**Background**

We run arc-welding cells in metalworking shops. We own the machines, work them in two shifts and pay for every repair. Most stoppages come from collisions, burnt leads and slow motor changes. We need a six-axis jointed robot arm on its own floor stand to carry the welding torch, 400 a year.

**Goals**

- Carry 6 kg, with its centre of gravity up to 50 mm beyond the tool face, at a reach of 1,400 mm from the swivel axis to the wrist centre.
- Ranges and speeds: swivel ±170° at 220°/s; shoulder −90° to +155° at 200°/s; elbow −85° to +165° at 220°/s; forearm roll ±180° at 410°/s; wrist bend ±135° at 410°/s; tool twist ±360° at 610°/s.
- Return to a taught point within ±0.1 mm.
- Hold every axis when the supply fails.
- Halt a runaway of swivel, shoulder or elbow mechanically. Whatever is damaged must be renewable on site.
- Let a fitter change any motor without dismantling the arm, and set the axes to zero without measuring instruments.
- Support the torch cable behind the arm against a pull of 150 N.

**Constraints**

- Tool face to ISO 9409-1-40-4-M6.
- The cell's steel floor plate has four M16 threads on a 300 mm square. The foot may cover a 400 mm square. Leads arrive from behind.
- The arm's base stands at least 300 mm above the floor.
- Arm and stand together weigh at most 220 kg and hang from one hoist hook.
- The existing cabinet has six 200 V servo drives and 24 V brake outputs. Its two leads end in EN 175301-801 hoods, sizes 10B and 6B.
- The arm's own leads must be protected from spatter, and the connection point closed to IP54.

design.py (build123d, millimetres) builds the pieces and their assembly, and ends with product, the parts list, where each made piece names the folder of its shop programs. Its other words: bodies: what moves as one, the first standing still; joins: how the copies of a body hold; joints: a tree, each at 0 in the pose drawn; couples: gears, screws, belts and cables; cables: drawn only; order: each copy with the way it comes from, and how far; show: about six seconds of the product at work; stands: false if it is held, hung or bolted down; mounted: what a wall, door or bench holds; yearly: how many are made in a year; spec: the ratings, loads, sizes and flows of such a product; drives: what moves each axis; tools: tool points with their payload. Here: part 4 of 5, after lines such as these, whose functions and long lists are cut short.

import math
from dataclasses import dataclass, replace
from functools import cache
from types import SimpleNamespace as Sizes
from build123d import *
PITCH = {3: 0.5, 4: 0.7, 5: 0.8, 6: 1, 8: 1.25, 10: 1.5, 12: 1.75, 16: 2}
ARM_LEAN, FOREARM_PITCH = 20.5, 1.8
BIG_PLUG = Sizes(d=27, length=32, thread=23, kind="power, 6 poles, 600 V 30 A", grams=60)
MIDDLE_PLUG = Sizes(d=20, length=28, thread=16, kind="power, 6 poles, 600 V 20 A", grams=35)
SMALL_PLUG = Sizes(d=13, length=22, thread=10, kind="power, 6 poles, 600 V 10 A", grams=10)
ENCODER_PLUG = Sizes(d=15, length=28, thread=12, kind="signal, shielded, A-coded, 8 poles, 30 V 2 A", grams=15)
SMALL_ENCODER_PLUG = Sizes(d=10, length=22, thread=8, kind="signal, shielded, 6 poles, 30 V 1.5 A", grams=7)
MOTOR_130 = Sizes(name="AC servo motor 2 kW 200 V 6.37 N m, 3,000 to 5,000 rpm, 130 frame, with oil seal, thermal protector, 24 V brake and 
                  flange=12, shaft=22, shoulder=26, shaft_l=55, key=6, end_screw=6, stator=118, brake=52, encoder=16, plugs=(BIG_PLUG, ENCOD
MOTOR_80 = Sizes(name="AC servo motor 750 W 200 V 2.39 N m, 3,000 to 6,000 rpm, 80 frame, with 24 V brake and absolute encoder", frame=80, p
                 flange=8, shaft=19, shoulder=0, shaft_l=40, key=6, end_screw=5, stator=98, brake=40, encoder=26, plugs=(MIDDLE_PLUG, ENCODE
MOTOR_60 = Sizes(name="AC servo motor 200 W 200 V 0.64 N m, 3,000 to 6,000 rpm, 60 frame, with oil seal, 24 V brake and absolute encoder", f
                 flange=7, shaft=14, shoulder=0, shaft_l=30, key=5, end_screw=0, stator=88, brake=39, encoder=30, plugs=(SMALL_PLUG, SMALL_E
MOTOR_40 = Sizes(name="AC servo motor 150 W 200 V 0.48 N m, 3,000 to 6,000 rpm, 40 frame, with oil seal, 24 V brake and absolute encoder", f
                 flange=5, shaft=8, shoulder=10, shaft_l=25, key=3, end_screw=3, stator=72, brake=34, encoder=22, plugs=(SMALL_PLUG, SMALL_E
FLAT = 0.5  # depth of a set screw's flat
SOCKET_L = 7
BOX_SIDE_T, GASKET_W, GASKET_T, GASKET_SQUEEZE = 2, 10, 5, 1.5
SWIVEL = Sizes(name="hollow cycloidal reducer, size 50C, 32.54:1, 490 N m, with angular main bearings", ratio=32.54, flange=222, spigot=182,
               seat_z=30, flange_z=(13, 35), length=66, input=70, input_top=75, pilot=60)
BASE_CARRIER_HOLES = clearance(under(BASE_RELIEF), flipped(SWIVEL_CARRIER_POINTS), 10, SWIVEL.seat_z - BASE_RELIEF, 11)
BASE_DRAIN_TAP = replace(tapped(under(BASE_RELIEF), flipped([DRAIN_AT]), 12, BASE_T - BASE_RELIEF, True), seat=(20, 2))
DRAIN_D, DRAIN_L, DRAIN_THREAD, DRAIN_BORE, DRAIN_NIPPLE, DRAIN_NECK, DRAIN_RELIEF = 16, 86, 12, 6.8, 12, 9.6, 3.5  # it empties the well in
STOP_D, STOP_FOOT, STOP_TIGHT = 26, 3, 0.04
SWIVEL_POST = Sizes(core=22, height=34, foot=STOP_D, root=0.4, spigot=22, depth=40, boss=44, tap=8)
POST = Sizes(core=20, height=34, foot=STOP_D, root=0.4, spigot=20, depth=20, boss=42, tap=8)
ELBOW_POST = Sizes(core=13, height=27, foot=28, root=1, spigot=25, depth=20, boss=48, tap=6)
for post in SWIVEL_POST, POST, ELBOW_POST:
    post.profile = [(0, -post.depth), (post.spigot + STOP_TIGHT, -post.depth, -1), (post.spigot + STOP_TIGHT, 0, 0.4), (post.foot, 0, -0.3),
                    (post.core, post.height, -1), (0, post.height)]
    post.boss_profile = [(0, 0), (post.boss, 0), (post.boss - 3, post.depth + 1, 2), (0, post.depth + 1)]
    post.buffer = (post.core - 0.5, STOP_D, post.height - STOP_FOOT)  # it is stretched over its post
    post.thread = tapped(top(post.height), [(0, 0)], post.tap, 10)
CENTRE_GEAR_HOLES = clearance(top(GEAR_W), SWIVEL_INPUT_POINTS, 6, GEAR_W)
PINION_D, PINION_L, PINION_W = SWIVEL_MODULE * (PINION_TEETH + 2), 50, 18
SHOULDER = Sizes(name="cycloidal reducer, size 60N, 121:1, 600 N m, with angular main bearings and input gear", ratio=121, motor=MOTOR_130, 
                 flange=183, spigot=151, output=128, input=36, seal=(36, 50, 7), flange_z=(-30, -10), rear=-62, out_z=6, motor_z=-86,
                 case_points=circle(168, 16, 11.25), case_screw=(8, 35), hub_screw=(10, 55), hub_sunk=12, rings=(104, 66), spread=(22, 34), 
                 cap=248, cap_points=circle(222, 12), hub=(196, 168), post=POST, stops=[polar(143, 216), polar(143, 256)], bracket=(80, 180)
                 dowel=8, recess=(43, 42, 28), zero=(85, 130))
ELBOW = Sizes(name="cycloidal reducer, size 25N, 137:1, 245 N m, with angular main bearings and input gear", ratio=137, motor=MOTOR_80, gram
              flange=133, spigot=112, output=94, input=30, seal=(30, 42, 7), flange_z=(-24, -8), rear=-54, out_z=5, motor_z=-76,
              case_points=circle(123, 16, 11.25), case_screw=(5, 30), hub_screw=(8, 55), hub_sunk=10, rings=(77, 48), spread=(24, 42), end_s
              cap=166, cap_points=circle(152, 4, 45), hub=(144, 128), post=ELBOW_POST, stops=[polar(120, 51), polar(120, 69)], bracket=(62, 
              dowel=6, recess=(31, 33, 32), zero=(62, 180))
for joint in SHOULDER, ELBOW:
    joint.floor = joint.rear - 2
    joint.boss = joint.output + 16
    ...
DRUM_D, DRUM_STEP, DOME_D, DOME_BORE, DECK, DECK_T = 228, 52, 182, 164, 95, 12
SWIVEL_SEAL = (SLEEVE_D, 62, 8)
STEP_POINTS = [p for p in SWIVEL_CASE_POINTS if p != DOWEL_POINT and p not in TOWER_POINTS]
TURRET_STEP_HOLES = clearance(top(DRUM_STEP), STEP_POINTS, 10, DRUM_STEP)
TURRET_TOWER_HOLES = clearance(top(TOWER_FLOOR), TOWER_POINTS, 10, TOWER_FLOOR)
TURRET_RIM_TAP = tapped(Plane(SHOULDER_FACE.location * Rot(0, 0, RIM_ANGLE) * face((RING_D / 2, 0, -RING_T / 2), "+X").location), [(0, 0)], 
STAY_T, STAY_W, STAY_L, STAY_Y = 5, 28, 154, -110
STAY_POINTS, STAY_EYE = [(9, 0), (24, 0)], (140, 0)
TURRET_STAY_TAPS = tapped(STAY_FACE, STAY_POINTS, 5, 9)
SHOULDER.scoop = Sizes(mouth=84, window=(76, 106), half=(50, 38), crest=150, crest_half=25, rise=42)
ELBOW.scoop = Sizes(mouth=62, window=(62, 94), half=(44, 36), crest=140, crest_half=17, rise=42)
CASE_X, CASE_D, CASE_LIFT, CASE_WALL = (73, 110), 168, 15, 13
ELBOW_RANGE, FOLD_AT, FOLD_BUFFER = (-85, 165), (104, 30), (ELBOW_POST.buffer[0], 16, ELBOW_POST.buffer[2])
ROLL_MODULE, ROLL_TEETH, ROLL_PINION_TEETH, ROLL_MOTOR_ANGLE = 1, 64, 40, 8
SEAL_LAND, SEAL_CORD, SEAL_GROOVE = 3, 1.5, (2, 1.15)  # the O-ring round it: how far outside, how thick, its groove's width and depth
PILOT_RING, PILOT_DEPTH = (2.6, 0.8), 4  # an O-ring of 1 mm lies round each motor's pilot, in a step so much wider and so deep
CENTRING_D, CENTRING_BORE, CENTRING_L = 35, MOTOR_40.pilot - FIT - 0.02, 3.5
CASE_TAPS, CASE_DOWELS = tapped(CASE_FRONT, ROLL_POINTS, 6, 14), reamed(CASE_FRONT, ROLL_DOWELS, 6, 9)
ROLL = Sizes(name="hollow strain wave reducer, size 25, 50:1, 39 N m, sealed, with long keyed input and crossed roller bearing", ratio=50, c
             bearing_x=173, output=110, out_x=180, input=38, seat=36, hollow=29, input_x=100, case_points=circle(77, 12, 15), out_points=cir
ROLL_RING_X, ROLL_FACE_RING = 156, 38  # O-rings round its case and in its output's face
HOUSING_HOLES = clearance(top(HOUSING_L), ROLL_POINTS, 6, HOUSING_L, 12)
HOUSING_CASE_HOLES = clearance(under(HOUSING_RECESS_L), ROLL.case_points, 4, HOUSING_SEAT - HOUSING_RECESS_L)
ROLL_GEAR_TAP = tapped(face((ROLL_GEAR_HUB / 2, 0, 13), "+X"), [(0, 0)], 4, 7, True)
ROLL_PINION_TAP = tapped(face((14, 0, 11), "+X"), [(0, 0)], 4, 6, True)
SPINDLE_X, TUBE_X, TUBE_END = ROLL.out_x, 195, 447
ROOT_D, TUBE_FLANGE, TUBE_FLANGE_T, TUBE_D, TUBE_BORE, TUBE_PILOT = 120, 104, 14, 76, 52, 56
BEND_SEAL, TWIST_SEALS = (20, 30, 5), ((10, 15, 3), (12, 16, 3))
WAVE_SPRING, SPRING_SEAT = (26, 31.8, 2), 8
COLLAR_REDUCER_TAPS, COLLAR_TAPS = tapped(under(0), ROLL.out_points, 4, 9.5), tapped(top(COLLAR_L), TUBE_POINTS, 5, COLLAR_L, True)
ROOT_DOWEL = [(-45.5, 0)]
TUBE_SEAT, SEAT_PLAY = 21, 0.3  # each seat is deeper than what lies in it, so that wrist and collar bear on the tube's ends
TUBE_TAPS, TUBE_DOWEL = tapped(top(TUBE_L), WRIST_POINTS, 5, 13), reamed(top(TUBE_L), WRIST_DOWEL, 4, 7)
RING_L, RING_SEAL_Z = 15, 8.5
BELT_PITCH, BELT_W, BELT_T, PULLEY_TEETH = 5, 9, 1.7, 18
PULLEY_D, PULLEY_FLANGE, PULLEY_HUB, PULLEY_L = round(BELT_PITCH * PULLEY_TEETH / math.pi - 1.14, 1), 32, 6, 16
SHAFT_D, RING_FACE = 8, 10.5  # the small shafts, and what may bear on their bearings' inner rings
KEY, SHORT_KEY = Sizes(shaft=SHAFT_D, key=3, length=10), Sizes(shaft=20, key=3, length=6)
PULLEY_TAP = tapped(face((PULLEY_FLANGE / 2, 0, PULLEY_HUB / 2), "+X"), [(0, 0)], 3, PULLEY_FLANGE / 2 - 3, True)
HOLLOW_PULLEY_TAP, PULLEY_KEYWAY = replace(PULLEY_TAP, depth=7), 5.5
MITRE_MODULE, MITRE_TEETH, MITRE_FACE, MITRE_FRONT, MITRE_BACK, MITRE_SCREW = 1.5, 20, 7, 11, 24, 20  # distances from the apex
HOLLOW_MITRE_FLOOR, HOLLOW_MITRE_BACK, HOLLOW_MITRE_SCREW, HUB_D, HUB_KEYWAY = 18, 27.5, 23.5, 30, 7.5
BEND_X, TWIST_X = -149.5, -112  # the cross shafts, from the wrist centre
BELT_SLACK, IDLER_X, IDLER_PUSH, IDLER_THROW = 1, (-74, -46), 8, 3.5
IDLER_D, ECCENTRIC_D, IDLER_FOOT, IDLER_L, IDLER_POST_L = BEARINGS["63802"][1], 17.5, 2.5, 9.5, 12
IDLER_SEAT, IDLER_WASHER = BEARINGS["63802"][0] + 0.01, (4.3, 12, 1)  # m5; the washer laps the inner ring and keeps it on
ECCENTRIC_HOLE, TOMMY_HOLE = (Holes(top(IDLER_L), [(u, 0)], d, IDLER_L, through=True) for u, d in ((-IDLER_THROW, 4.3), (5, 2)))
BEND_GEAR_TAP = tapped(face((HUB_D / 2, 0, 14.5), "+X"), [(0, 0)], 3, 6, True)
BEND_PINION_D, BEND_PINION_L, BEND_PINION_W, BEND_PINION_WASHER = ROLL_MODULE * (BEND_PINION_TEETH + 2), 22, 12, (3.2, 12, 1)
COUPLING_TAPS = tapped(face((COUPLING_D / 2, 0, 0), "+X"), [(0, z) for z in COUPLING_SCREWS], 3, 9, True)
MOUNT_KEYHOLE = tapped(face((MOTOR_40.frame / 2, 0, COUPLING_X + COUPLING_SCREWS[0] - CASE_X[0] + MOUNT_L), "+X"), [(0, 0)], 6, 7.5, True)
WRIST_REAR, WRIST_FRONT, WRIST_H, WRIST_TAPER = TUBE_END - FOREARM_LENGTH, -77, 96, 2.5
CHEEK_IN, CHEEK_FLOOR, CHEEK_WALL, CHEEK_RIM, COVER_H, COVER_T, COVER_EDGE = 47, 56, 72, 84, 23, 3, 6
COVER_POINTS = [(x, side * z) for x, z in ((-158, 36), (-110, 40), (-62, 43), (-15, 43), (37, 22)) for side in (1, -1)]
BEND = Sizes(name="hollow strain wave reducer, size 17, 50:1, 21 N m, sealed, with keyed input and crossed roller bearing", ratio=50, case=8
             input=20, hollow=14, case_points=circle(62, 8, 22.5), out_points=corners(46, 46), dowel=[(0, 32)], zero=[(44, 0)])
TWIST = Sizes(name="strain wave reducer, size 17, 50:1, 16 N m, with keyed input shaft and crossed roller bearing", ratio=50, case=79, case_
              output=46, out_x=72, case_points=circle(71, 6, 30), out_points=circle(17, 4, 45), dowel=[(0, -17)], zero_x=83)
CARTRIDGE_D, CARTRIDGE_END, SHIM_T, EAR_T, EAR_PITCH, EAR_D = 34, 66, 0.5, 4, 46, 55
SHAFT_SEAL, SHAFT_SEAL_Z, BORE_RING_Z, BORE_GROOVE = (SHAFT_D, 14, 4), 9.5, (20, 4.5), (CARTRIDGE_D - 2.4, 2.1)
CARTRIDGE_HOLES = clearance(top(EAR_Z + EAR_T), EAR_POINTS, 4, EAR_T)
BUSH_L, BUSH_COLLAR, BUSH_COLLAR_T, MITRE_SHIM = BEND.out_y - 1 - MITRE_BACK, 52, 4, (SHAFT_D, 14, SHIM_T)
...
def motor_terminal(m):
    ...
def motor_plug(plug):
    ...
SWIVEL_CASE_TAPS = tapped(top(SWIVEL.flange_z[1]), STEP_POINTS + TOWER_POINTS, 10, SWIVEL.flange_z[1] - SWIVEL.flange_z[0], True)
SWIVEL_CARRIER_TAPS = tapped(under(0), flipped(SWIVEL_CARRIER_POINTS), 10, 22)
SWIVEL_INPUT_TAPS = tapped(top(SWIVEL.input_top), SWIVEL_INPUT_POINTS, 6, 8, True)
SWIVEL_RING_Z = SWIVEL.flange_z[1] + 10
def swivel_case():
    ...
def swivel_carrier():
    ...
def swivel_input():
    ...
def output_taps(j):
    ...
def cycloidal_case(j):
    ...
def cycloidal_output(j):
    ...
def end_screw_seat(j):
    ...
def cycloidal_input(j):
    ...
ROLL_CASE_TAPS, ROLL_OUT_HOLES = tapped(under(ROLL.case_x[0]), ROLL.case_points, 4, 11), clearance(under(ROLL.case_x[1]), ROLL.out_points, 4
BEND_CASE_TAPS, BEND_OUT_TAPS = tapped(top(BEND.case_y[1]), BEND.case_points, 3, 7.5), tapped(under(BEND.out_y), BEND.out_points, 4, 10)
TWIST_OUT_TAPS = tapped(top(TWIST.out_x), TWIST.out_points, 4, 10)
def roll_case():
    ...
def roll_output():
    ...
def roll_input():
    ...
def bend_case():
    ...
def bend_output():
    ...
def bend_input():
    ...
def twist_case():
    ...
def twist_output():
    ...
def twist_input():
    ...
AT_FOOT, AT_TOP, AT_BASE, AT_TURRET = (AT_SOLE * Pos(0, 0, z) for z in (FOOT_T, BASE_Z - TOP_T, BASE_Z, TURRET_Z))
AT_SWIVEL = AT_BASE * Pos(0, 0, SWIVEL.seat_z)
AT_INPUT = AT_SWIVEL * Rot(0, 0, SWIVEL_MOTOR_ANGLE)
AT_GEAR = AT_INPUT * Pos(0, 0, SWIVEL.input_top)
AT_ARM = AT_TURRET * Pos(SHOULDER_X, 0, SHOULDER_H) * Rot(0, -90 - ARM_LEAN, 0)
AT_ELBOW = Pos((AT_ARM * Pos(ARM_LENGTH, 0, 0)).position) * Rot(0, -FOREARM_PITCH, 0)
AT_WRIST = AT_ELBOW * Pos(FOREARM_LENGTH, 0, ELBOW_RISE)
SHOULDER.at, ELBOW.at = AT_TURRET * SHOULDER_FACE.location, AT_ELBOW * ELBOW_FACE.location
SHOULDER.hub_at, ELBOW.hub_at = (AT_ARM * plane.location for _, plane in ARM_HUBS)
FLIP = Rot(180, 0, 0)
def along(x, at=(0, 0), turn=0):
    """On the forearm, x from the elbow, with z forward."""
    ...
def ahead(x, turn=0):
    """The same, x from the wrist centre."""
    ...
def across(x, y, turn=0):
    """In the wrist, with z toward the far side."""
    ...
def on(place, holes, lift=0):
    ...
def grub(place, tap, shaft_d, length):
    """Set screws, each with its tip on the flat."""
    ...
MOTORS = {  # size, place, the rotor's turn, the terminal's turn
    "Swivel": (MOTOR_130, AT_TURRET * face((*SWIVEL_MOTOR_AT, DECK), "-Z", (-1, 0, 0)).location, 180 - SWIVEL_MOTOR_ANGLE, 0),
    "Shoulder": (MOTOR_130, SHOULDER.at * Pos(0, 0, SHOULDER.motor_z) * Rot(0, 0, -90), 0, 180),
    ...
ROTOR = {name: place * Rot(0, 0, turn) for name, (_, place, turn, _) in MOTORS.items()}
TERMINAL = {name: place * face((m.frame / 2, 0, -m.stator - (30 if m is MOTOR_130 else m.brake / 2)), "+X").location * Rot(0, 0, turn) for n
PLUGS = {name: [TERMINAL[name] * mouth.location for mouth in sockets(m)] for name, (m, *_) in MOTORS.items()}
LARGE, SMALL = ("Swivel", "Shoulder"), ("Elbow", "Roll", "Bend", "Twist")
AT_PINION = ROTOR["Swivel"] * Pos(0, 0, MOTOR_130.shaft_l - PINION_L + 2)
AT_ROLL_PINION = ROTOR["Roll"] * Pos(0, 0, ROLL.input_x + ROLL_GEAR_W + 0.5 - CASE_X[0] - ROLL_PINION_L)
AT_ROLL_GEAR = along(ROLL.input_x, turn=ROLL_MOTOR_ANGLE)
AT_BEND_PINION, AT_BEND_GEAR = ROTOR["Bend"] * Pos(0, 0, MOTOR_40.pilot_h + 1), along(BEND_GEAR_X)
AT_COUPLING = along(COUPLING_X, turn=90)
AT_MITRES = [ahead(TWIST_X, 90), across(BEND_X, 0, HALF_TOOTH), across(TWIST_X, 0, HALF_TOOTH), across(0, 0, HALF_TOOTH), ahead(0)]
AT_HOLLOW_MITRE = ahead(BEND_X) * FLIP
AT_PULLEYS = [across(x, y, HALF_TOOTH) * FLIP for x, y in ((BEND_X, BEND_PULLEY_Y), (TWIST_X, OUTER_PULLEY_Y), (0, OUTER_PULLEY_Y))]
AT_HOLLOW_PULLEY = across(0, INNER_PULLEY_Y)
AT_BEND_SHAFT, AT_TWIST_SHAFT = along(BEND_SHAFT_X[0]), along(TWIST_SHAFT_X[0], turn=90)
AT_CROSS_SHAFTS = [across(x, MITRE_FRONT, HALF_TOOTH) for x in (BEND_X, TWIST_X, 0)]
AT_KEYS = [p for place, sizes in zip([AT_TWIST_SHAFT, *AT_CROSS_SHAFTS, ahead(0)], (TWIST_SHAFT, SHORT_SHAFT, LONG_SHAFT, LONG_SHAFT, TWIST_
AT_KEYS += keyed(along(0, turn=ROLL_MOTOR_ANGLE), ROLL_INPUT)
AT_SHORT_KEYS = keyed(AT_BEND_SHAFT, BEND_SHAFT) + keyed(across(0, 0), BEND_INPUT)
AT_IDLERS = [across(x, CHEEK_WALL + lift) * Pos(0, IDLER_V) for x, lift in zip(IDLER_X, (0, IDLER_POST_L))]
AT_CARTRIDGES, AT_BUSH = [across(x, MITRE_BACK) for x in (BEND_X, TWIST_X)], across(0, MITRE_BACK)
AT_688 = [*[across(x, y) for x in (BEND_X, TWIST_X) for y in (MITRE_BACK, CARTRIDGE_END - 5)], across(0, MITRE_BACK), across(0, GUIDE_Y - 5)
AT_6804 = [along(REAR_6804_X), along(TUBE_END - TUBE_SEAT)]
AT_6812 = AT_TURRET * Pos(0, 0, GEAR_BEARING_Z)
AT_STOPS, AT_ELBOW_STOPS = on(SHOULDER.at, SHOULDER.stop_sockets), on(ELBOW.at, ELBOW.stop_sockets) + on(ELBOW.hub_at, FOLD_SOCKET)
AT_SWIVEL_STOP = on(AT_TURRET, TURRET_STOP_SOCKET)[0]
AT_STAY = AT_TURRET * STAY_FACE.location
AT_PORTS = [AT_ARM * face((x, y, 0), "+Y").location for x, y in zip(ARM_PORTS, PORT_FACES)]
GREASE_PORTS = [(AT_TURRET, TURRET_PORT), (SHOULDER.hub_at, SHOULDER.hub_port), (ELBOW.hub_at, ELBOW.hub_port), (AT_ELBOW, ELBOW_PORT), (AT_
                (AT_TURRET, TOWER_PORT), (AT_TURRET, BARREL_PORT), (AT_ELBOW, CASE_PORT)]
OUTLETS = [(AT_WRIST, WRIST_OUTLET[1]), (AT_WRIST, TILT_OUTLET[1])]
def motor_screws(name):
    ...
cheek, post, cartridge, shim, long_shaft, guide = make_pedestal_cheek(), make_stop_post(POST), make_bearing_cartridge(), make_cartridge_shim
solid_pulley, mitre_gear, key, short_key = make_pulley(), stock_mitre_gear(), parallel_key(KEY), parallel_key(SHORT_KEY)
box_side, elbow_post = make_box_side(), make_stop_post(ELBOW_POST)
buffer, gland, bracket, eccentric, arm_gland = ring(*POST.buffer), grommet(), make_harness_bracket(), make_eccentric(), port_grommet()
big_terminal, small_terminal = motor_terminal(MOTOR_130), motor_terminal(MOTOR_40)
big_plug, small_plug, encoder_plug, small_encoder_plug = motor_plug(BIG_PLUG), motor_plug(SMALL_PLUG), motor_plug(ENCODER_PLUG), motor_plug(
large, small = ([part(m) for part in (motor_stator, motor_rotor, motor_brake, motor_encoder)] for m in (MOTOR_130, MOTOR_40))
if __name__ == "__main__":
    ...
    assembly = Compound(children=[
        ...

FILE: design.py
        AT_SWIVEL_STOP * Pos(0, 0, STOP_FOOT) * ring(*SWIVEL_POST.buffer),  # Swivel stop buffer-1
        *[p * post for p in AT_STOPS],  # Arm stop post
        *[p * Pos(0, 0, STOP_FOOT) * buffer for p in AT_STOPS],  # Arm stop buffer
        *[p * elbow_post for p in AT_ELBOW_STOPS],  # Elbow stop post
        *[p * Pos(0, 0, STOP_FOOT) * ring(*ELBOW_POST.buffer) for p in AT_ELBOW_STOPS[:2]],  # Elbow stop buffer
        AT_ELBOW_STOPS[2] * Pos(0, 0, STOP_FOOT) * ring(*FOLD_BUFFER),  # Fold stop buffer-1
        AT_SWIVEL * swivel_carrier(),  # Swivel reducer carrier-1
        AT_SWIVEL * swivel_case(),  # Swivel reducer case-1
        AT_INPUT * swivel_input(),  # Swivel reducer input-1
        AT_SWIVEL * Pos(0, 0, 1.2) * o_ring(61, 3),  # Carrier O ring-1
        AT_SWIVEL * Pos(0, 0, SWIVEL_RING_Z) * o_ring(SWIVEL.spigot - 5, 3),  # Swivel O ring-1
        *[p * cap_screw(10, 30) for p in on(AT_BASE, BASE_CARRIER_HOLES)],  # Carrier screw
        AT_GEAR * make_centre_gear(),  # Centre gear-1
        *[p * cap_screw(6, 22) for p in on(AT_GEAR, CENTRE_GEAR_HOLES)],  # Centre gear screw
        AT_6812 * inner_ring("6812"),  # Inner ring 6812-1
        AT_6812 * outer_ring("6812"),  # Outer ring 6812-1
        AT_TURRET * make_turret(),  # Turret-1
        on(AT_TURRET, TURRET_RIM_TAP)[0] * cap_screw(6, 10),  # Rim screw-1
        *[p * cap_screw(10, 70) for p in on(AT_TURRET, TURRET_STEP_HOLES)],  # Turret screw
        *[p * ring(10.2, 16, 1.5) for p in on(AT_TURRET, TURRET_TOWER_HOLES)],  # Tower sealing washer
        *[p * cap_screw(10, 40) for p in on(AT_TURRET, TURRET_TOWER_HOLES, 1.5)],  # Tower screw
        AT_TURRET * Pos(0, 0, DECK) * FLIP * lip_seal(*SWIVEL_SEAL),  # Sleeve seal-1
        AT_PINION * make_swivel_pinion(),  # Swivel pinion-1
        AT_PINION * Pos(0, 0, PINION_L) * ring(6.4, 30, 2),  # Pinion washer-1
        AT_PINION * Pos(0, 0, PINION_L + 2) * cap_screw(6, 20),  # Pinion screw-1
        *[MOTORS[n][1] * large[0] for n in LARGE],  # Large motor stator
        *[ROTOR[n] * large[1] for n in LARGE],  # Large motor rotor
        *[MOTORS[n][1] * large[2] for n in LARGE],  # Large motor brake
        *[MOTORS[n][1] * large[3] for n in LARGE],  # Large motor encoder

        *[TERMINAL[n] * big_terminal for n in LARGE],  # Large motor terminal
        *[MOTORS[n][1] * Pos(0, 0, 3) * o_ring(MOTOR_130.pilot - 3.4, 2) for n in LARGE],  # Motor O ring
        *[p * cap_screw(8, 25) for n in LARGE for p in motor_screws(n)],  # Large motor screw
        *[PLUGS[n][0] * big_plug for n in LARGE],  # Large plug
        *[PLUGS[n][1] * encoder_plug for n in LARGE + SMALL[:1]],  # Encoder plug
        AT_STAY * make_cable_stay(),  # Cable stay-1
        *[p * cap_screw(5, 12) for p in on(AT_TURRET, TURRET_STAY_TAPS, STAY_T) + [AT_STAY * Pos(*STAY_EYE, STAY_T)]],  # Stay screw
        AT_STAY * Pos(*STAY_EYE) * FLIP * make_stay_knob(),  # Stay knob-1
        SHOULDER.at * cycloidal_case(SHOULDER),  # Shoulder reducer case-1
        SHOULDER.hub_at * cycloidal_output(SHOULDER),  # Shoulder reducer output-1
        SHOULDER.at * Rot(0, 0, -90) * cycloidal_input(SHOULDER),  # Shoulder reducer input-1
        SHOULDER.at * Pos(0, 0, end_screw_seat(SHOULDER)) * ring(6.2, 10, 1),  # Shoulder sealing washer-1
        SHOULDER.at * Pos(0, 0, end_screw_seat(SHOULDER) + 1) * cap_screw(*SHOULDER.end_screw),  # Shoulder input screw-1
        SHOULDER.at * Pos(0, 0, SHOULDER.floor - SHOULDER.seal[2]) * lip_seal(*SHOULDER.seal),  # Shoulder seal-1
        SHOULDER.at * Pos(0, 0, SHOULDER.flange_z[0] - 8) * o_ring(SHOULDER.spigot - 5, 3),  # Shoulder O ring-1
        SHOULDER.at * Pos(0, 0, SHOULDER.out_z - 0.8) * o_ring(SHOULDER.input + 2.5, 2),  # Shoulder hub O ring-1
        *[p * cap_screw(*SHOULDER.case_screw) for p in on(SHOULDER.at, SHOULDER.case_taps, SHOULDER.flange_z[1] - SHOULDER.flange_z[0])],  # Shoulder case screw
        SHOULDER.at * make_shoulder_cap(),  # Shoulder cap-1
        *[p * countersunk_screw(4, 12) for j in (SHOULDER, ELBOW) for p in on(j.at, j.cap_holes)],  # Cap screw
        AT_ARM * make_lower_arm(),  # Lower arm-1
        *[p * arm_gland for p in AT_PORTS],  # Arm grommet
        *[p * cap_screw(*SHOULDER.hub_screw) for p in on(SHOULDER.hub_at, SHOULDER.hub_holes)],  # Shoulder hub screw
        *[p * cap_screw(*ELBOW.hub_screw) for p in on(ELBOW.hub_at, ELBOW.hub_holes)],  # Elbow hub screw
        *[on(place, port)[0] * grease_plug() for place, port in GREASE_PORTS],  # Grease plug
        *[on(place, tap, -0.5)[0] * set_screw(6, 6) for place, tap in OUTLETS],  # Outlet plug
        AT_ELBOW * make_elbow_housing(),  # Elbow housing-1
        ELBOW.at * cycloidal_case(ELBOW),  # Elbow reducer case-1
        ELBOW.hub_at * cycloidal_output(ELBOW),  # Elbow reducer output-1
        ELBOW.at * Rot(0, 0, -90) * cycloidal_input(ELBOW),  # Elbow reducer input-1
        ELBOW.at * Pos(0, 0, end_screw_seat(ELBOW)) * ring(5.2, 9, 1),  # Elbow sealing washer-1
        ELBOW.at * Pos(0, 0, end_screw_seat(ELBOW) + 1) * cap_screw(*ELBOW.end_screw),  # Elbow input screw-1
        ELBOW.at * Pos(0, 0, ELBOW.floor - ELBOW.seal[2]) * lip_seal(*ELBOW.seal),  # Elbow seal-1
        ELBOW.at * Pos(0, 0, ELBOW.flange_z[0] - 8) * o_ring(ELBOW.spigot - 5, 3),  # Elbow O ring-1
        ELBOW.at * Pos(0, 0, ELBOW.out_z - 0.8) * o_ring(ELBOW.input + 2.5, 2),  # Elbow hub O ring-1
        *[p * cap_screw(*ELBOW.case_screw) for p in on(ELBOW.at, ELBOW.case_taps, ELBOW.flange_z[1] - ELBOW.flange_z[0])],  # Elbow case screw
        ELBOW.at * make_elbow_cap(),  # Elbow cap-1
        MOTORS["Elbow"][1] * motor_stator(MOTOR_80),  # Elbow motor stator-1
        ROTOR["Elbow"] * motor_rotor(MOTOR_80),  # Elbow motor rotor-1
        MOTORS["Elbow"][1] * motor_brake(MOTOR_80),  # Elbow motor brake-1
        MOTORS["Elbow"][1] * motor_encoder(MOTOR_80),  # Elbow motor encoder-1
        TERMINAL["Elbow"] * motor_terminal(MOTOR_80),  # Elbow motor terminal-1
        PLUGS["Elbow"][0] * motor_plug(MIDDLE_PLUG),  # Elbow plug-1
        *[p * cap_screw(6, 20) for p in motor_screws("Elbow")],  # Elbow motor screw
        MOTORS["Roll"][1] * motor_stator(MOTOR_60),  # Roll motor stator-1
        ROTOR["Roll"] * motor_rotor(MOTOR_60),  # Roll motor rotor-1
        MOTORS["Roll"][1] * motor_brake(MOTOR_60),  # Roll motor brake-1
        MOTORS["Roll"][1] * motor_encoder(MOTOR_60),  # Roll motor encoder-1
        TERMINAL["Roll"] * small_terminal,  # Roll motor terminal-1
        *[p * cap_screw(5, 14) for p in motor_screws("Roll")],  # Roll motor screw
        MOTORS["Roll"][1] * Pos(0, 0, PILOT_RING[1] / 2) * o_ring(MOTOR_60.pilot, 1),  # Roll motor O ring-1
        MOTORS["Bend"][1] * make_centring_ring(),  # Centring ring-1
        MOTORS["Bend"][1] * Pos(0, 0, PILOT_RING[1] / 2) * o_ring(CENTRING_D, 1),  # Bend motor O ring-1
        *[p * Pos(0, 0, PILOT_RING[1] / 2) * o_ring(MOTOR_40.pilot, 1) for p in (along(CASE_X[0]), MOTORS["Twist"][1])],  # Wrist motor O ring
        *[MOTORS[n][1] * small[0] for n in SMALL[2:]],  # Wrist motor stator
        *[ROTOR[n] * small[1] for n in SMALL[2:]],  # Wrist motor rotor
        *[MOTORS[n][1] * small[2] for n in SMALL[2:]],  # Wrist motor brake
        *[MOTORS[n][1] * small[3] for n in SMALL[2:]],  # Wrist motor encoder
        *[TERMINAL[n] * small_terminal for n in SMALL[2:]],  # Wrist motor terminal
        *[p * cap_screw(4, 12) for p in motor_screws("Bend")],  # Bend motor screw
        *[p * cap_screw(4, 45) for p in motor_screws("Twist")],  # Twist motor screw
        *[PLUGS[n][0] * small_plug for n in SMALL[1:]],  # Small plug
        *[PLUGS[n][1] * small_encoder_plug for n in SMALL[1:]],  # Small encoder plug
        MOTORS["Twist"][1] * make_motor_mount(),  # Motor mount-1
        on(MOTORS["Twist"][1], MOUNT_KEYHOLE)[0] * cap_screw(6, 6),  # Outlet screw-1
        AT_COUPLING * coupling(),  # Coupling-1
        AT_ROLL_PINION * make_roll_pinion(),  # Roll pinion-1
        AT_ROLL_GEAR * make_roll_gear(),  # Roll gear-1
        grub(AT_ROLL_PINION, ROLL_PINION_TAP, 2 * (key_top(MOTOR_60) + FLAT), 5)[0] * set_screw(4, 5),  # Gear set screw-1
        grub(AT_ROLL_GEAR, ROLL_GEAR_TAP, ROLL.seat, 5)[0] * set_screw(4, 5),  # Gear set screw-2
        AT_BEND_PINION * make_bend_pinion(),  # Bend pinion-1
        AT_BEND_PINION * Pos(0, 0, BEND_PINION_L) * ring(*BEND_PINION_WASHER),  # Bend pinion washer-1
        AT_BEND_PINION * Pos(0, 0, BEND_PINION_L + BEND_PINION_WASHER[2]) * cap_screw(3, 10),  # Bend pinion screw-1
        AT_BEND_GEAR * make_bend_gear(),  # Bend gear-1
        along(CASE_X[1] - SEAL_GROOVE[1] / 2) * case_o_ring(),  # Case O ring-1
        along(CASE_X[1]) * make_roll_housing(),  # Roll housing-1
        *[p * dowel(6, 16) for p in on(AT_ELBOW, CASE_DOWELS, -8) + on(ELBOW.hub_at, ELBOW.hub_slot, -8)],  # Dowel 6
        *[p * cap_screw(6, 40) for p in on(along(CASE_X[1]), HOUSING_HOLES)],  # Roll housing screw
        along(0) * roll_case(),  # Roll reducer case-1
        along(0) * roll_output(),  # Roll reducer output-1
        along(0, turn=ROLL_MOTOR_ANGLE) * roll_input(),  # Roll reducer input-1
        along(ROLL_RING_X) * o_ring(ROLL.case - 3.5, 2),  # Roll O ring-1
        along(ROLL.out_x - 0.8) * o_ring(ROLL_FACE_RING + 0.5, 2),  # Collar O ring-1
        *[p * cap_screw(4, 35) for p in on(along(CASE_X[1]), HOUSING_CASE_HOLES)],  # Roll case screw
        along(SPINDLE_X) * make_forearm_collar(),  # Forearm collar-1
        *[p * cap_screw(4, 20) for p in on(along(0), ROLL_OUT_HOLES)],  # Collar screw
        along(TUBE_X) * make_forearm_tube(),  # Forearm tube-1
        *[p * cap_screw(5, 25) for p in on(along(SPINDLE_X), COLLAR_TAPS, TUBE_FLANGE_T)],  # Tube screw
        along(TUBE_END - TUBE_SEAT) * make_bearing_ring(),  # Bearing ring-1
        along(SPINDLE_X + SPRING_SEAT) * ring(*WAVE_SPRING),  # Wave spring-1
        *[p * inner_ring("6804") for p in AT_6804],  # Inner ring 6804
        *[p * outer_ring("6804") for p in AT_6804],  # Outer ring 6804
        AT_BEND_SHAFT * make_bend_shaft(),  # Bend shaft-1
        *[p * lip_seal(*BEND_SEAL) for p in (along(SPINDLE_X + BEND_SEAL[2]) * FLIP, AT_6804[1] * Pos(0, 0, RING_SEAL_Z))],  # Bend shaft seal
        AT_BEND_SHAFT * Pos(0, 0, TWIST_SEALS[0][2]) * FLIP * lip_seal(*TWIST_SEALS[0]),  # Rear twist seal-1
        AT_HOLLOW_MITRE * Pos(0, 0, HOLLOW_MITRE_FLOOR) * FLIP * lip_seal(*TWIST_SEALS[1]),  # Front twist seal-1
        AT_TWIST_SHAFT * make_twist_shaft(),  # Twist shaft-1
        AT_HOLLOW_MITRE * make_hollow_mitre_gear(),  # Hollow mitre gear-1
        *[p * mitre_gear for p in AT_MITRES],  # Mitre gear
        *[p * solid_pulley for p in AT_PULLEYS],  # Pulley
        AT_HOLLOW_PULLEY * make_hollow_pulley(),  # Hollow pulley-1
        *[p * key for p in AT_KEYS],  # Key
        *[p * short_key for p in AT_SHORT_KEYS],  # Short key
        *[grub(p, MITRE_TAP, SHAFT_D, 5)[0] * set_screw(3, 5) for p in AT_MITRES],  # Set screw
        *[grub(p, PULLEY_TAP, SHAFT_D, 5)[0] * set_screw(3, 5) for p in AT_PULLEYS],  # Set screw
        *[grub(p, tap, 20, 5)[0] * set_screw(3, 5) for p, tap in ((AT_HOLLOW_PULLEY, HOLLOW_PULLEY_TAP), (AT_BEND_GEAR, BEND_GEAR_TAP), (AT_HOLLOW_MITRE, HOLLOW_MITRE_TAP))],  # Set screw
        *[grub(AT_COUPLING, COUPLING_TAPS, d, 5)[k] * set_screw(3, 5) for k, d in enumerate((MOTOR_40.shaft + 2 * FLAT, SHAFT_D))],  # Set screw
        *[p * inner_ring("688") for p in AT_688],  # Inner ring 688
        *[p * outer_ring("688") for p in AT_688],  # Outer ring 688
        across(BEND_X, INNER_PULLEY_Y + PULLEY_HUB + 0.5) * belt(-BEND_X, IDLER_X[0] - BEND_X),  # Bend belt-1
        across(TWIST_X, GUIDE_Y + 2.5) * belt(-TWIST_X, IDLER_X[1] - TWIST_X),  # Twist belt-1
        *[p * eccentric for p in AT_IDLERS],  # Eccentric
        *[p * Pos(0, 0, IDLER_FOOT) * inner_ring("63802") for p in AT_IDLERS],  # Inner ring 63802
        *[p * Pos(0, 0, IDLER_FOOT) * outer_ring("63802") for p in AT_IDLERS],  # Outer ring 63802
        on(AT_WRIST, CHEEK_IDLER_TAPS)[1] * make_idler_post(),  # Idler post-1
        *[on(p, ECCENTRIC_HOLE)[0] * ring(*IDLER_WASHER) for p in AT_IDLERS],  # Idler washer
        on(AT_IDLERS[0], ECCENTRIC_HOLE, IDLER_WASHER[2])[0] * cap_screw(4, 20),  # Short idler screw-1
        on(AT_IDLERS[1], ECCENTRIC_HOLE, IDLER_WASHER[2])[0] * cap_screw(4, 30),  # Long idler screw-1
        AT_WRIST * make_wrist_housing(),  # Wrist housing-1
        ahead(WRIST_REAR - GEAR_ROOM_FLOOR + END_SEAT) * make_end_shim(),  # End shim-1
        *[p * dowel(4, 12) for p in on(along(TUBE_X), TUBE_DOWEL, -6) + on(ahead(TWIST.out_x), FLANGE_KEY_HOLE, -6)],  # Dowel 4
        *[p * dowel(4, 12) for p in [along(SPINDLE_X - 6, *ROLL.dowel), along(TUBE_X - 6, *ROOT_DOWEL)]],  # Dowel 4
        on(AT_WRIST, TILT_DOWEL)[0] * diamond_pin(),  # Diamond pin-1
        *[p * cap_screw(5, 50) for p in on(AT_WRIST, WRIST_HOLES)],  # Wrist screw
        *[p * cartridge for p in AT_CARTRIDGES],  # Bearing cartridge
        *[p * Pos(0, 0, SHAFT_SEAL_Z) * FLIP * lip_seal(*SHAFT_SEAL) for p in (*AT_CARTRIDGES, AT_BUSH)],  # Shaft seal
        *[p * Pos(0, 0, BORE_RING_Z[p is AT_BUSH]) * o_ring(31.3, 1.5) for p in (*AT_CARTRIDGES, AT_BUSH)],  # Bore O ring
        *[across(x, CHEEK_FLOOR) * shim for x in (BEND_X, TWIST_X)],  # Cartridge shim
        *[p * cap_screw(4, 12) for place in AT_CARTRIDGES for p in on(place, CARTRIDGE_HOLES)],  # Cartridge screw
        AT_CROSS_SHAFTS[0] * make_short_cross_shaft(),  # Short cross shaft-1
        *[p * long_shaft for p in AT_CROSS_SHAFTS[1:]],  # Long cross shaft
        across(TWIST_X, CARTRIDGE_END) * make_spacer(),  # Spacer-1
        *[across(x, GUIDE_Y) * guide for x in (TWIST_X, 0)],  # Belt guide
        across(BEND_X, CARTRIDGE_END) * make_long_belt_guide(),  # Long belt guide-1
        across(0, 0) * bend_case(),  # Bend reducer case-1
        across(0, 0) * bend_output(),  # Bend reducer output-1
        across(0, 0) * bend_input(),  # Bend reducer input-1
        *[p * cap_screw(3, 10) for p in on(AT_WRIST, CHEEK_CASE_HOLES)],  # Bend case screw
        across(0, CHEEK_RIM) * make_wrist_cover(),  # Wrist cover-1
        *[p * cap_screw(4, 20) for p in on(across(0, CHEEK_RIM), COVER_HOLES)],  # Cover screw
        AT_WRIST * make_tilting_body(),  # Tilting body-1
        *[p * cap_screw(4, 45) for p in on(AT_WRIST, TILT_HOLES)],  # Tilt screw
        AT_BUSH * make_bearing_bush(),  # Bearing bush-1
        across(0, BUSH_FLOOR) * make_bush_shim(),  # Bush shim-1
        *[p * countersunk_screw(3, 10) for p in on(AT_BUSH, BUSH_HOLES)],  # Bush screw
        ahead(MITRE_BACK) * ring(*MITRE_SHIM),  # Mitre shim-1
        ahead(0) * twist_case(),  # Twist reducer case-1
        ahead(0) * twist_output(),  # Twist reducer output-1
        ahead(0) * twist_input(),  # Twist reducer input-1
        ahead(TWIST.case_x[1]) * make_wrist_nose(),  # Wrist nose-1
        ahead(TWIST.case_x[1] + 13) * FLIP * lip_seal(*NOSE_SEAL),  # Flange seal-1
        *[p * cap_screw(3, 30) for p in on(ahead(TWIST.case_x[1]), NOSE_HOLES)],  # Nose screw
        ahead(TWIST.out_x) * make_tool_flange(),  # Tool flange-1
        *[p * cap_screw(4, 30) for p in on(ahead(TWIST.out_x), FLANGE_HOLES)],  # Flange screw
    ])


# ================================================================ the product
def made(name, material, finish, **words):
    return {name: {"folder": name.lower().replace(" ", "_"), "material": material, "finish": finish, **words}}


def bought(name, what, **words):
    return {name: {"bought": what, **words}}


def threads(*patterns):
    """The tapped holes of a bought unit."""
    return [{"male": False, "d": h.d, "pitch": h.pitch, "from": h.plane.from_local_coords((u, v, 0)), "to": h.plane.from_local_coords((u, v, -h.depth))} for h in patterns for u, v in h.points]


def motor_pieces(name, m):
    noses = [{"male": True, "d": plug.thread, "pitch": 1, "from": p.origin, "to": p.from_local_coords((0, 0, SOCKET_L))} for plug, p in zip(m.plugs, sockets(m))]
    return (bought(f"{name} motor stator", m.name, finish=BLACK, grams=m.grams[0]) | bought(f"{name} motor rotor", m.name, finish="steel", grams=m.grams[1], threads=threads(rotor_tap(m)) if m.end_screw else [])
            | bought(f"{name} motor brake", m.name, finish=BLACK, grams=m.grams[2]) | bought(f"{name} motor encoder", m.name, finish=BLACK, grams=m.grams[3])
            | bought(f"{name} motor terminal", m.name, finish=BLACK, grams=150 if m is MOTOR_130 else 1.5 * m.plugs[0].grams, threads=noses))


def reducer_pieces(name, unit, grams, parts=("case", "output", "input"), **taps):
    return {f"{name} reducer {part}": {"bought": unit.name, "finish": "steel", "grams": g, "threads": threads(taps[part]) if part in taps else []} for part, g in zip(parts, grams)}


def plug_piece(name, plug):
    return bought(name, f"keyed circular plug M{plug.thread} x 1, {plug.kind}", finish="black plastic", grams=plug.grams,
                  threads=[{"male": False, "d": plug.thread, "pitch": 1, "from": [0, 0, 0], "to": [0, 0, SOCKET_L + 1]}])


def each(name, *numbers):
    return [f"{name}-{n}" for n in numbers or (1,)]


def run(name, last, first=1):
    return each(name, *range(first, last + 1))


def one(*names):
    return [f"{name}-1" for name in names]


def bearing(size, n):
    return [f"Inner ring {size}-{n}", f"Outer ring {size}-{n}"]


def motor_case(name, n=1):
    return [f"{name} motor {part}-{n}" for part in ("stator", "brake", "encoder", "terminal")]


def motor(name, n=1):
    return motor_case(name, n) + each(f"{name} motor rotor", n)


def stop(kind, *numbers):
    return [copy for part in ("post", "buffer") for copy in each(f"{kind} stop {part}", *numbers)]


def way(place, sign=1):
    return place.z_axis.direction * sign


def hinge(name, on_body, moves, place, sign=1, span=None):
    return {"name": name, "type": "hinge", "on": on_body, "moves": moves, "at": place.position, "axis": way(place, sign)} | ({"range": span} if span else {})


def put(copies, direction, travel=60):
    return {"put": copies if isinstance(copies, list) else [copies], "from": direction, "travel": travel}


def group(name, *steps):
    return {"group": name, "steps": [step if isinstance(step, dict) else {"put": step} for step in steps]}


def radial(place):
    return place.x_axis.direction


ORANGE, BLACK = "#f4690f paint", "black paint"
IRON, CAST_AL, AL, S235, FREE, C45, GEAR_STEEL = "ductile iron", "aluminium A356", "aluminium 6061-T6", "mild steel S235", "free-cutting steel 11SMnPb30", "steel C45", "case-hardening steel 16MnCr5"
SHEET, S355, STAINLESS = S235, "structural steel S355", "stainless steel 304"
UP, DOWN, NEAR, FAR, FORE, AFT = (0, 0, 1), (0, 0, -1), (0, -1, 0), (0, 1, 0), way(along(0)), way(along(0), -1)
ABOVE, BELOW = way(AT_ELBOW), way(AT_ELBOW, -1)
# Screws of class 12.9; all of them, and the set screws, go in with medium threadlocker.
# The outlet plugs and screw, the connector box's floor, the wrist on its tube, the wrist's cover, both faces of the twist reducer's case and the nose's screws are bedded in liquid sealant.
SCREWS = {"Anchor screw": "M16x50", "Earth screw": "M10x40", "Box screw": "M5x10", "Board screw": "M3x6", "Inlet screw": "M4x12", "Base screw": "M16x35", "Sleeve screw": "M4x12", "Rim screw": "M6x10",
          "Carrier screw": "M10x30", "Centre gear screw": "M6x22", "Turret screw": "M10x70", "Tower screw": "M10x40", "Pinion screw": "M6x20", "Large motor screw": "M8x25", "Stay screw": "M5x12",
          "Shoulder input screw": "M6x30", "Shoulder case screw": "M8x35", "Shoulder hub screw": "M10x55", "Elbow hub screw": "M8x55", "Elbow input screw": "M5x35", "Elbow case screw": "M5x30",
          "Elbow motor screw": "M6x20", "Roll motor screw": "M5x14", "Bend motor screw": "M4x12", "Twist motor screw": "M4x45", "Roll housing screw": "M6x40", "Roll case screw": "M4x35",
          "Collar screw": "M4x20", "Tube screw": "M5x25", "Wrist screw": "M5x50", "Cartridge screw": "M4x12", "Bend case screw": "M3x10", "Cover screw": "M4x20", "Tilt screw": "M4x45",
          "Nose screw": "M3x30", "Flange screw": "M4x30", "Bend pinion screw": "M3x10", "Bracket screw": "M5x10", "Bonding screw": "M5x20", "Short idler screw": "M4x20", "Long idler screw": "M4x30",
          "Outlet screw": "M6x6"}
PAINTED = ("Shoulder hub screw", "Elbow hub screw", "Tube screw", "Collar screw", "Roll housing screw", "Turret screw", "Tilt screw")  # sprayed with their links
PIECES = [
    *[made(name, S235, BLACK) for name in ("Foot plate", "Pedestal cheek", "Front web", "Rear web", "Top plate")],
    *[made(name, SHEET, BLACK) for name in ("Connector box", "Box side", "Box lid", "Harness bracket")], made("Battery board", "FR4", "green plastic"),
    made("Base", IRON, BLACK, threads=threads(BASE_DRAIN_TAP)),
    made("Drain tube", C45, "blackened steel", threads=[{"male": True, "d": DRAIN_THREAD, "pitch": PITCH[DRAIN_THREAD], "from": [0, 0, DRAIN_NIPPLE], "to": [0, 0, DRAIN_RELIEF]}]),
    *[made(name, IRON, ORANGE) for name in ("Turret", "Lower arm")],
    *[made(name, CAST_AL, ORANGE) for name in ("Elbow housing", "Roll housing", "Wrist housing", "Tilting body")],  # the foundry heat-treats them to T6
    *[made(name, AL, ORANGE) for name in ("Shoulder cap", "Elbow cap", "Forearm collar", "Forearm tube", "Wrist cover")],
    made("Cable stay", S355, ORANGE), made("Stay knob", FREE, ORANGE), made("Arm stop post", C45, ORANGE, folder="stop_post"), made("Swivel stop post", C45, BLACK),
    made("Elbow stop post", C45, ORANGE),
    *[made(name, GEAR_STEEL, "steel") for name in ("Centre gear", "Swivel pinion", "Roll gear", "Roll pinion", "Bend gear", "Bend pinion", "Hollow mitre gear")],
    *[made(name, C45, "blackened steel") for name in ("Cable sleeve", "Bend shaft", "Twist shaft", "Short cross shaft", "Long cross shaft", "Spacer", "Eccentric", "Idler post", "Wrist nose", "Tool flange")],
    *[made(name, AL, "aluminium") for name in ("Pulley", "Hollow pulley", "Belt guide", "Long belt guide", "Bearing ring", "Bearing cartridge", "Bearing bush", "Centring ring")], made("Motor mount", AL, "black anodised aluminium"),
    *[made(name, STAINLESS, "stainless steel") for name in ("Cartridge shim", "Bush shim", "End shim")],
    *[bought(name, f"ISO4762 {size}", finish=ORANGE if name in PAINTED else "blackened steel") for name, size in SCREWS.items()],
    bought("Cap screw", "ISO10642 M4x12", finish="blackened steel"), bought("Set screw", "ISO4026 M3x5"), bought("Gear set screw", "ISO4026 M4x5"), bought("Drain plug", "ISO4026 M8x8", finish="blackened steel"),
    bought("Outlet plug", "ISO4026 M6x6", finish="blackened steel"), bought("Bush screw", "ISO10642 M3x10", finish="blackened steel"),
    bought("Mitre shim", "shim ring DIN 988 {} x {} x {}".format(*MITRE_SHIM), finish="steel", material=S235),
    *[bought(name, f"parallel key DIN 6885 A 3 x 3 x {size.length}", finish="steel", material=C45) for name, size in (("Key", KEY), ("Short key", SHORT_KEY))],
    bought("Wave spring", "wave spring for a bearing of 32, free height 4, 90 N at 2", finish="steel", material="spring steel", grams=1),
    bought("Anchor washer", "ISO7089 M16", finish="blackened steel"), bought("Earth nut", "ISO4032 M10", finish="blackened steel"), bought("Inlet nut", "ISO4032 M4"), bought("Standoff", "STANDOFF M3x8"),
    bought("Earth lug", "crimped ring terminal DIN 46237, M5, 4 to 6 mm2", material="copper", finish="copper"), bought("Earth lock washer", "serrated lock washer DIN 6798 A 5.3", finish="steel", material=S235),
    bought("Earth bar", "earth terminal bar, 6 ways of 2.5 mm2", material="brass C360", finish="brass"), bought("Bend pinion washer", "wide washer 3.2 x 12 x 1", finish="steel", material=S235),
    bought("Idler washer", "wide washer 4.3 x 12 x 1", finish="steel", material=S235), bought("Pinion washer", "wide washer 6.4 x 30 x 2", finish="steel", material=S235),
    *[bought(f"{name} sealing washer", f"sealing washer DIN 7603 A {size}", material="copper", finish="copper") for name, size in (("Tower", "10 x 16 x 1.5"), ("Shoulder", "6 x 10 x 1"), ("Elbow", "5 x 9 x 1"))],
    bought("Coupling", "steel bellows coupling 25 x 30, bores 8 with keyways, 4 N m", finish="aluminium", grams=25, threads=threads(COUPLING_TAPS)),
    bought("Dowel 8", "ISO2338 8x16"), bought("Dowel 6", "ISO2338 6x16"), bought("Dowel 4", "ISO2338 4x12"),
    bought("Diamond pin", "hardened locating pin 4 x 12, with press-in shank, collar and diamond head", finish="steel", grams=1),
    bought("Grease plug", "screw plug M10 x 1 with captive seal, DIN 3852", finish=ORANGE, grams=7, threads=[{"male": True, "d": 10, "pitch": 1, "from": [0, 0, 0], "to": [0, 0, -8]}]),
    *[bought(f"{side} ring 688", "BEARING 688") for side in ("Inner", "Outer")],
    *[bought(f"{side} ring 6804", "ball bearing 6804 2RS, 20 x 32 x 7", finish="steel", grams=g) for side, g in (("Inner", 7), ("Outer", 11))],

    *[bought(f"{side} ring 63802", "ball bearing 63802 2RS, 15 x 24 x 7", finish="steel", grams=g) for side, g in (("Inner", 4), ("Outer", 6))],
    *[bought(f"{side} ring 6812", "ball bearing 6812 2RS, 60 x 78 x 10", finish="steel", grams=g) for side, g in (("Inner", 40), ("Outer", 64))],
    *[bought(name, f"ORING {inside:g}x{cord}", material="rubber NBR") for name, inside, cord in (
        ("Carrier O ring", 61, 3), ("Sleeve O ring", 46, 2), ("Swivel O ring", SWIVEL.spigot - 5, 3), ("Motor O ring", MOTOR_130.pilot - 3.4, 2), ("Shoulder O ring", SHOULDER.spigot - 5, 3),
        ("Shoulder hub O ring", SHOULDER.input + 2.5, 2), ("Elbow O ring", ELBOW.spigot - 5, 3), ("Elbow hub O ring", ELBOW.input + 2.5, 2),
        ("Roll motor O ring", MOTOR_60.pilot, 1), ("Wrist motor O ring", MOTOR_40.pilot, 1), ("Bore O ring", 31.3, 1.5),
        ("Bend motor O ring", CENTRING_D, 1), ("Roll O ring", ROLL.case - 3.5, 2), ("Collar O ring", ROLL_FACE_RING + 0.5, 2))],
    bought("Case O ring", "O-ring 113 x 1.5, laid in its shaped groove", material="rubber NBR", finish="black rubber"),
    *[bought(name, "radial lip seal {} x {} x {}".format(*size), material="rubber NBR", finish="black rubber") for name, size in (
        ("Sleeve seal", SWIVEL_SEAL), ("Shoulder seal", SHOULDER.seal), ("Elbow seal", ELBOW.seal), ("Flange seal", NOSE_SEAL), ("Shaft seal", SHAFT_SEAL),
        ("Bend shaft seal", BEND_SEAL), ("Rear twist seal", TWIST_SEALS[0]), ("Front twist seal", TWIST_SEALS[1]))],
    *[bought(f"{kind} stop buffer", "polyurethane sleeve {} x {} x {}".format(*size), material="TPU", finish="black plastic" if kind == "Swivel" else "#f4690f plastic") for kind, size in (
        ("Swivel", SWIVEL_POST.buffer), ("Arm", POST.buffer), ("Elbow", ELBOW_POST.buffer), ("Fold", FOLD_BUFFER))],
    bought("Lid gasket", f"self-adhesive closed-cell sponge strip {GASKET_W} x {GASKET_T}, laid as a frame", material="rubber EPDM", finish="black rubber"),
    bought("Grommet", "split multi-cable grommet with strain relief, IP54, for a 44 mm hole", material="rubber EPDM", finish="black rubber"),
    bought("Arm grommet", "split multi-cable grommet with strain relief, 70 x 40, for eight leads", material="rubber EPDM", finish="black rubber"),
    *[bought(name, f"locking clip of a heavy-duty connector, size {size}", finish=BLACK, material="stainless spring steel 301") for name, size in (("Inlet lever", "6B"), ("Wide inlet lever", "10B"))],
    *[bought(name, f"toothed belt HTD {BELT_SLACK - 2 * x + BELT_PITCH * PULLEY_TEETH:g}-5M-9", material="rubber CR", finish="black rubber") for name, x in (("Bend belt", BEND_X), ("Twist belt", TWIST_X))],
    bought("Mitre gear", "stock mitre gear, module 1.5, 20 teeth, hardened, bore 8 with keyway", finish="steel", material=C45, threads=threads(MITRE_TAP)),
    bought("Power inlet", "heavy-duty modular bulkhead connector with flange gasket, IP65, size 10B, 400 V, 6 poles of 40 A, 8 of 16 A, 8 of 10 A and earth", finish=BLACK, grams=220),
    bought("Signal inlet", "heavy-duty modular bulkhead connector with flange gasket, IP65, size 6B, 50 V, 50 poles of 4 A and earth", finish=BLACK, grams=140),
    *[bought(name, f"heavy-duty connector hood of the cabinet's lead, size {size}", finish=BLACK, grams=g) for name, size, g in (("Inlet hood", "6B", 220), ("Wide inlet hood", "10B", 290))],
    plug_piece("Large plug", BIG_PLUG), plug_piece("Elbow plug", MIDDLE_PLUG), plug_piece("Small plug", SMALL_PLUG),
    plug_piece("Encoder plug", ENCODER_PLUG), plug_piece("Small encoder plug", SMALL_ENCODER_PLUG),
    motor_pieces("Large", MOTOR_130), motor_pieces("Elbow", MOTOR_80), motor_pieces("Roll", MOTOR_60), motor_pieces("Wrist", MOTOR_40),
    reducer_pieces("Swivel", SWIVEL, (6500, 7500, 520), ("case", "carrier", "input"), case=SWIVEL_CASE_TAPS, carrier=SWIVEL_CARRIER_TAPS, input=SWIVEL_INPUT_TAPS),
    reducer_pieces("Shoulder", SHOULDER, SHOULDER.grams, output=output_taps(SHOULDER)), reducer_pieces("Elbow", ELBOW, ELBOW.grams, output=output_taps(ELBOW)),
    reducer_pieces("Roll", ROLL, (1250, 650, 260), case=ROLL_CASE_TAPS), reducer_pieces("Bend", BEND, (440, 460, 44), case=BEND_CASE_TAPS, output=BEND_OUT_TAPS),
    reducer_pieces("Twist", TWIST, (480, 180, 50), output=TWIST_OUT_TAPS)]

BODIES = {
    "stand": one("Foot plate"),
    "turret": one("Turret", "Swivel reducer case", "Swivel O ring", "Outer ring 6812", "Sleeve seal", "Cable stay", "Stay knob", "Shoulder reducer case", "Shoulder seal", "Shoulder O ring", "Shoulder cap")
    + each("Grease plug", 1, 7, 8) + run("Tower sealing washer", 2)
    + each("Dowel 8", 3) + one("Rim screw") + stop("Swivel", 1) + stop("Arm", 1, 2) + each("Harness bracket", 1) + each("Bracket screw", 1, 2) + each("Grommet", 2)
    + run("Turret screw", len(STEP_POINTS)) + run("Tower screw", 2) + motor_case("Large") + motor_case("Large", 2) + run("Motor O ring", 2) + run("Large motor screw", 8)
    + run("Large plug", 2) + run("Encoder plug", 2) + run("Stay screw", 3) + run("Shoulder case screw", 16) + run("Cap screw", 12),
    "lower arm": one("Lower arm", "Shoulder reducer output", "Shoulder hub O ring", "Elbow reducer output", "Elbow hub O ring") + run("Shoulder hub screw", 12) + run("Elbow hub screw", 12) + each("Grease plug", 2, 3) + run("Arm grommet", 2)
    + each("Dowel 8", 4) + each("Dowel 6", 3) + each("Elbow stop post", 3) + one("Fold stop buffer"),
    "elbow": one("Elbow housing", "Elbow reducer case", "Elbow seal", "Elbow O ring", "Elbow cap", "Motor mount", "Roll housing", "Roll reducer case", "Case O ring", "Roll motor O ring", "Outlet screw") + stop("Elbow", 1, 2) + run("Cap screw", 16, 13)
    + each("Harness bracket", 2) + each("Bracket screw", 3, 4) + each("Grommet", 3) + run("Wrist motor O ring", 2) + one("Elbow plug", "Centring ring", "Bend motor O ring", "Roll O ring") + each("Encoder plug", 3)
    + run("Elbow case screw", len(ELBOW.case_points)) + motor_case("Elbow") + motor_case("Roll") + motor_case("Wrist") + motor_case("Wrist", 2) + [c for n in SMALL for c in run(f"{n} motor screw", 4)] + run("Small plug", 3)
    + run("Dowel 6", 2) + run("Roll housing screw", 6) + run("Roll case screw", len(ROLL.case_points)) + run("Small encoder plug", 3) + each("Grease plug", 4, 9),
    "forearm": one("Forearm tube", "Forearm collar", "Roll reducer output", "Bearing ring", "Wrist housing", "End shim", "Wave spring", "Bend reducer case", "Wrist cover", "Bend belt", "Twist belt") + one("Collar O ring") + run("Bend shaft seal", 2)
    + run("Eccentric", 2) + run("Idler washer", 2) + run("Inner ring 63802", 2) + one("Idler post", "Short idler screw", "Long idler screw")
    + each("Dowel 4", 1, 3, 4) + run("Shaft seal", 2) + run("Bore O ring", 2) + each("Outlet plug", 1)
    + run("Collar screw", len(ROLL.out_points)) + run("Tube screw", 8) + run("Outer ring 6804", 2) + run("Wrist screw", 4) + run("Bearing cartridge", 2) + run("Cartridge shim", 2) + run("Cartridge screw", 4)
    + each("Outer ring 688", 1, 2, 3, 4, 8) + run("Bend case screw", 8) + run("Cover screw", len(COVER_POINTS)) + each("Grease plug", 5),
    "wrist": one("Tilting body", "Bend reducer output", "Bearing bush", "Bush shim", "Twist reducer case", "Wrist nose", "Flange seal") + run("Bush screw", 3) + run("Tilt screw", 4) + run("Nose screw", 6) + each("Outer ring 688", 5) + each("Grease plug", 6)
    + one("Diamond pin") + each("Shaft seal", 3) + each("Bore O ring", 3) + each("Outlet plug", 2),
    "flange": one("Tool flange", "Twist reducer output") + run("Flange screw", 4) + each("Dowel 4", 2),
    "centre gear": one("Centre gear", "Swivel reducer input", "Inner ring 6812") + run("Centre gear screw", 6),
    "swivel rotor": one("Large motor rotor", "Swivel pinion", "Pinion washer", "Pinion screw"),
    "shoulder rotor": each("Large motor rotor", 2) + one("Shoulder reducer input", "Shoulder input screw", "Shoulder sealing washer"),
    "elbow rotor": one("Elbow motor rotor", "Elbow reducer input", "Elbow input screw", "Elbow sealing washer"),
    "roll generator": one("Roll reducer input", "Roll gear") + each("Key", 10) + each("Gear set screw", 2),
    "roll rotor": one("Roll motor rotor", "Roll pinion", "Gear set screw"),
    "bend generator": one("Bend reducer input", "Hollow pulley") + each("Short key", 3) + each("Set screw", 9) + each("Outer ring 688", 6),
    "bend cross shaft": one("Short cross shaft", "Pulley", "Long belt guide") + each("Mitre gear", 2) + each("Key", 3, 4) + each("Set screw", 2, 6) + each("Inner ring 688", 1, 2),
    "bend shaft": one("Bend shaft", "Hollow mitre gear", "Bend gear", "Rear twist seal", "Front twist seal") + run("Short key", 2) + each("Set screw", 10, 11) + run("Inner ring 6804", 2) + each("Outer ring 688", 7),
    "bend rotor": one("Wrist motor rotor", "Bend pinion", "Bend pinion washer", "Bend pinion screw"),
    "twist generator": one("Twist reducer input", "Mitre shim") + each("Mitre gear", 5) + each("Key", 9) + each("Set screw", 5),
    "twist through shaft": each("Long cross shaft", 2) + each("Mitre gear", 4) + each("Pulley", 3) + each("Belt guide", 2) + each("Key", 7, 8) + each("Set screw", 4, 8) + each("Inner ring 688", 5, 6),
    "twist cross shaft": one("Long cross shaft", "Spacer", "Belt guide") + each("Mitre gear", 3) + each("Pulley", 2) + each("Key", 5, 6) + each("Set screw", 3, 7) + each("Inner ring 688", 3, 4),
    "twist rotor": each("Wrist motor rotor", 2) + one("Twist shaft", "Coupling", "Mitre gear") + each("Key", 1, 2) + each("Set screw", 1, 12, 13) + each("Inner ring 688", 7, 8),
    "bend idler": each("Outer ring 63802", 1),
    "twist idler": each("Outer ring 63802", 2)}

ELBOW_POSE = FOREARM_PITCH - ARM_LEAN
JOINTS = [
    hinge("swivel", "stand", "turret", AT_SWIVEL * Pos(0, 0, 35), span=[-170, 170]),
    hinge("shoulder", "turret", "lower arm", SHOULDER.at * Pos(0, 0, -20), -1, [-90 + ARM_LEAN, 155 + ARM_LEAN]),
    hinge("elbow", "lower arm", "elbow", ELBOW.at * Pos(0, 0, -20), span=[end - ELBOW_POSE for end in ELBOW_RANGE]),
    hinge("roll", "elbow", "forearm", along(ROLL.bearing_x), span=[-180, 180]),
    hinge("bend", "forearm", "wrist", across(0, BEND.case_y[0]), -1, [-135, 135]),
    hinge("twist", "wrist", "flange", ahead(TWIST.case_x[1]), span=[-360, 360]),
    hinge("centre gear", "turret", "centre gear", AT_GEAR), hinge("swivel rotor", "turret", "swivel rotor", ROTOR["Swivel"], -1),
    hinge("shoulder rotor", "turret", "shoulder rotor", ROTOR["Shoulder"], -1), hinge("elbow rotor", "elbow", "elbow rotor", ROTOR["Elbow"]),
    hinge("roll generator", "elbow", "roll generator", along(ROLL.case_x[0])), hinge("roll rotor", "elbow", "roll rotor", ROTOR["Roll"]),
    hinge("bend generator", "forearm", "bend generator", across(0, BEND.case_y[1]), -1), hinge("bend cross shaft", "forearm", "bend cross shaft", across(BEND_X, CHEEK_IN), -1),
    hinge("bend shaft", "forearm", "bend shaft", AT_6804[1]), hinge("bend rotor", "elbow", "bend rotor", ROTOR["Bend"]),
    hinge("twist generator", "wrist", "twist generator", ahead(TWIST.case_x[0])), hinge("twist through shaft", "wrist", "twist through shaft", across(0, MITRE_BACK)),
    hinge("twist cross shaft", "forearm", "twist cross shaft", across(TWIST_X, CHEEK_IN)), hinge("twist rotor", "forearm", "twist rotor", AT_688[7]),
    *[hinge(f"{name} idler", "forearm", f"{name} idler", p * Pos(0, 0, IDLER_L / 2)) for name, p in zip(("bend", "twist"), AT_IDLERS)]]


def couple(follows, drive, ratio, follower, driver, **words):
    return {"follows": follows, "drive": drive, "between": [follower, driver]} | ({"ratio": ratio} if ratio else {}) | words
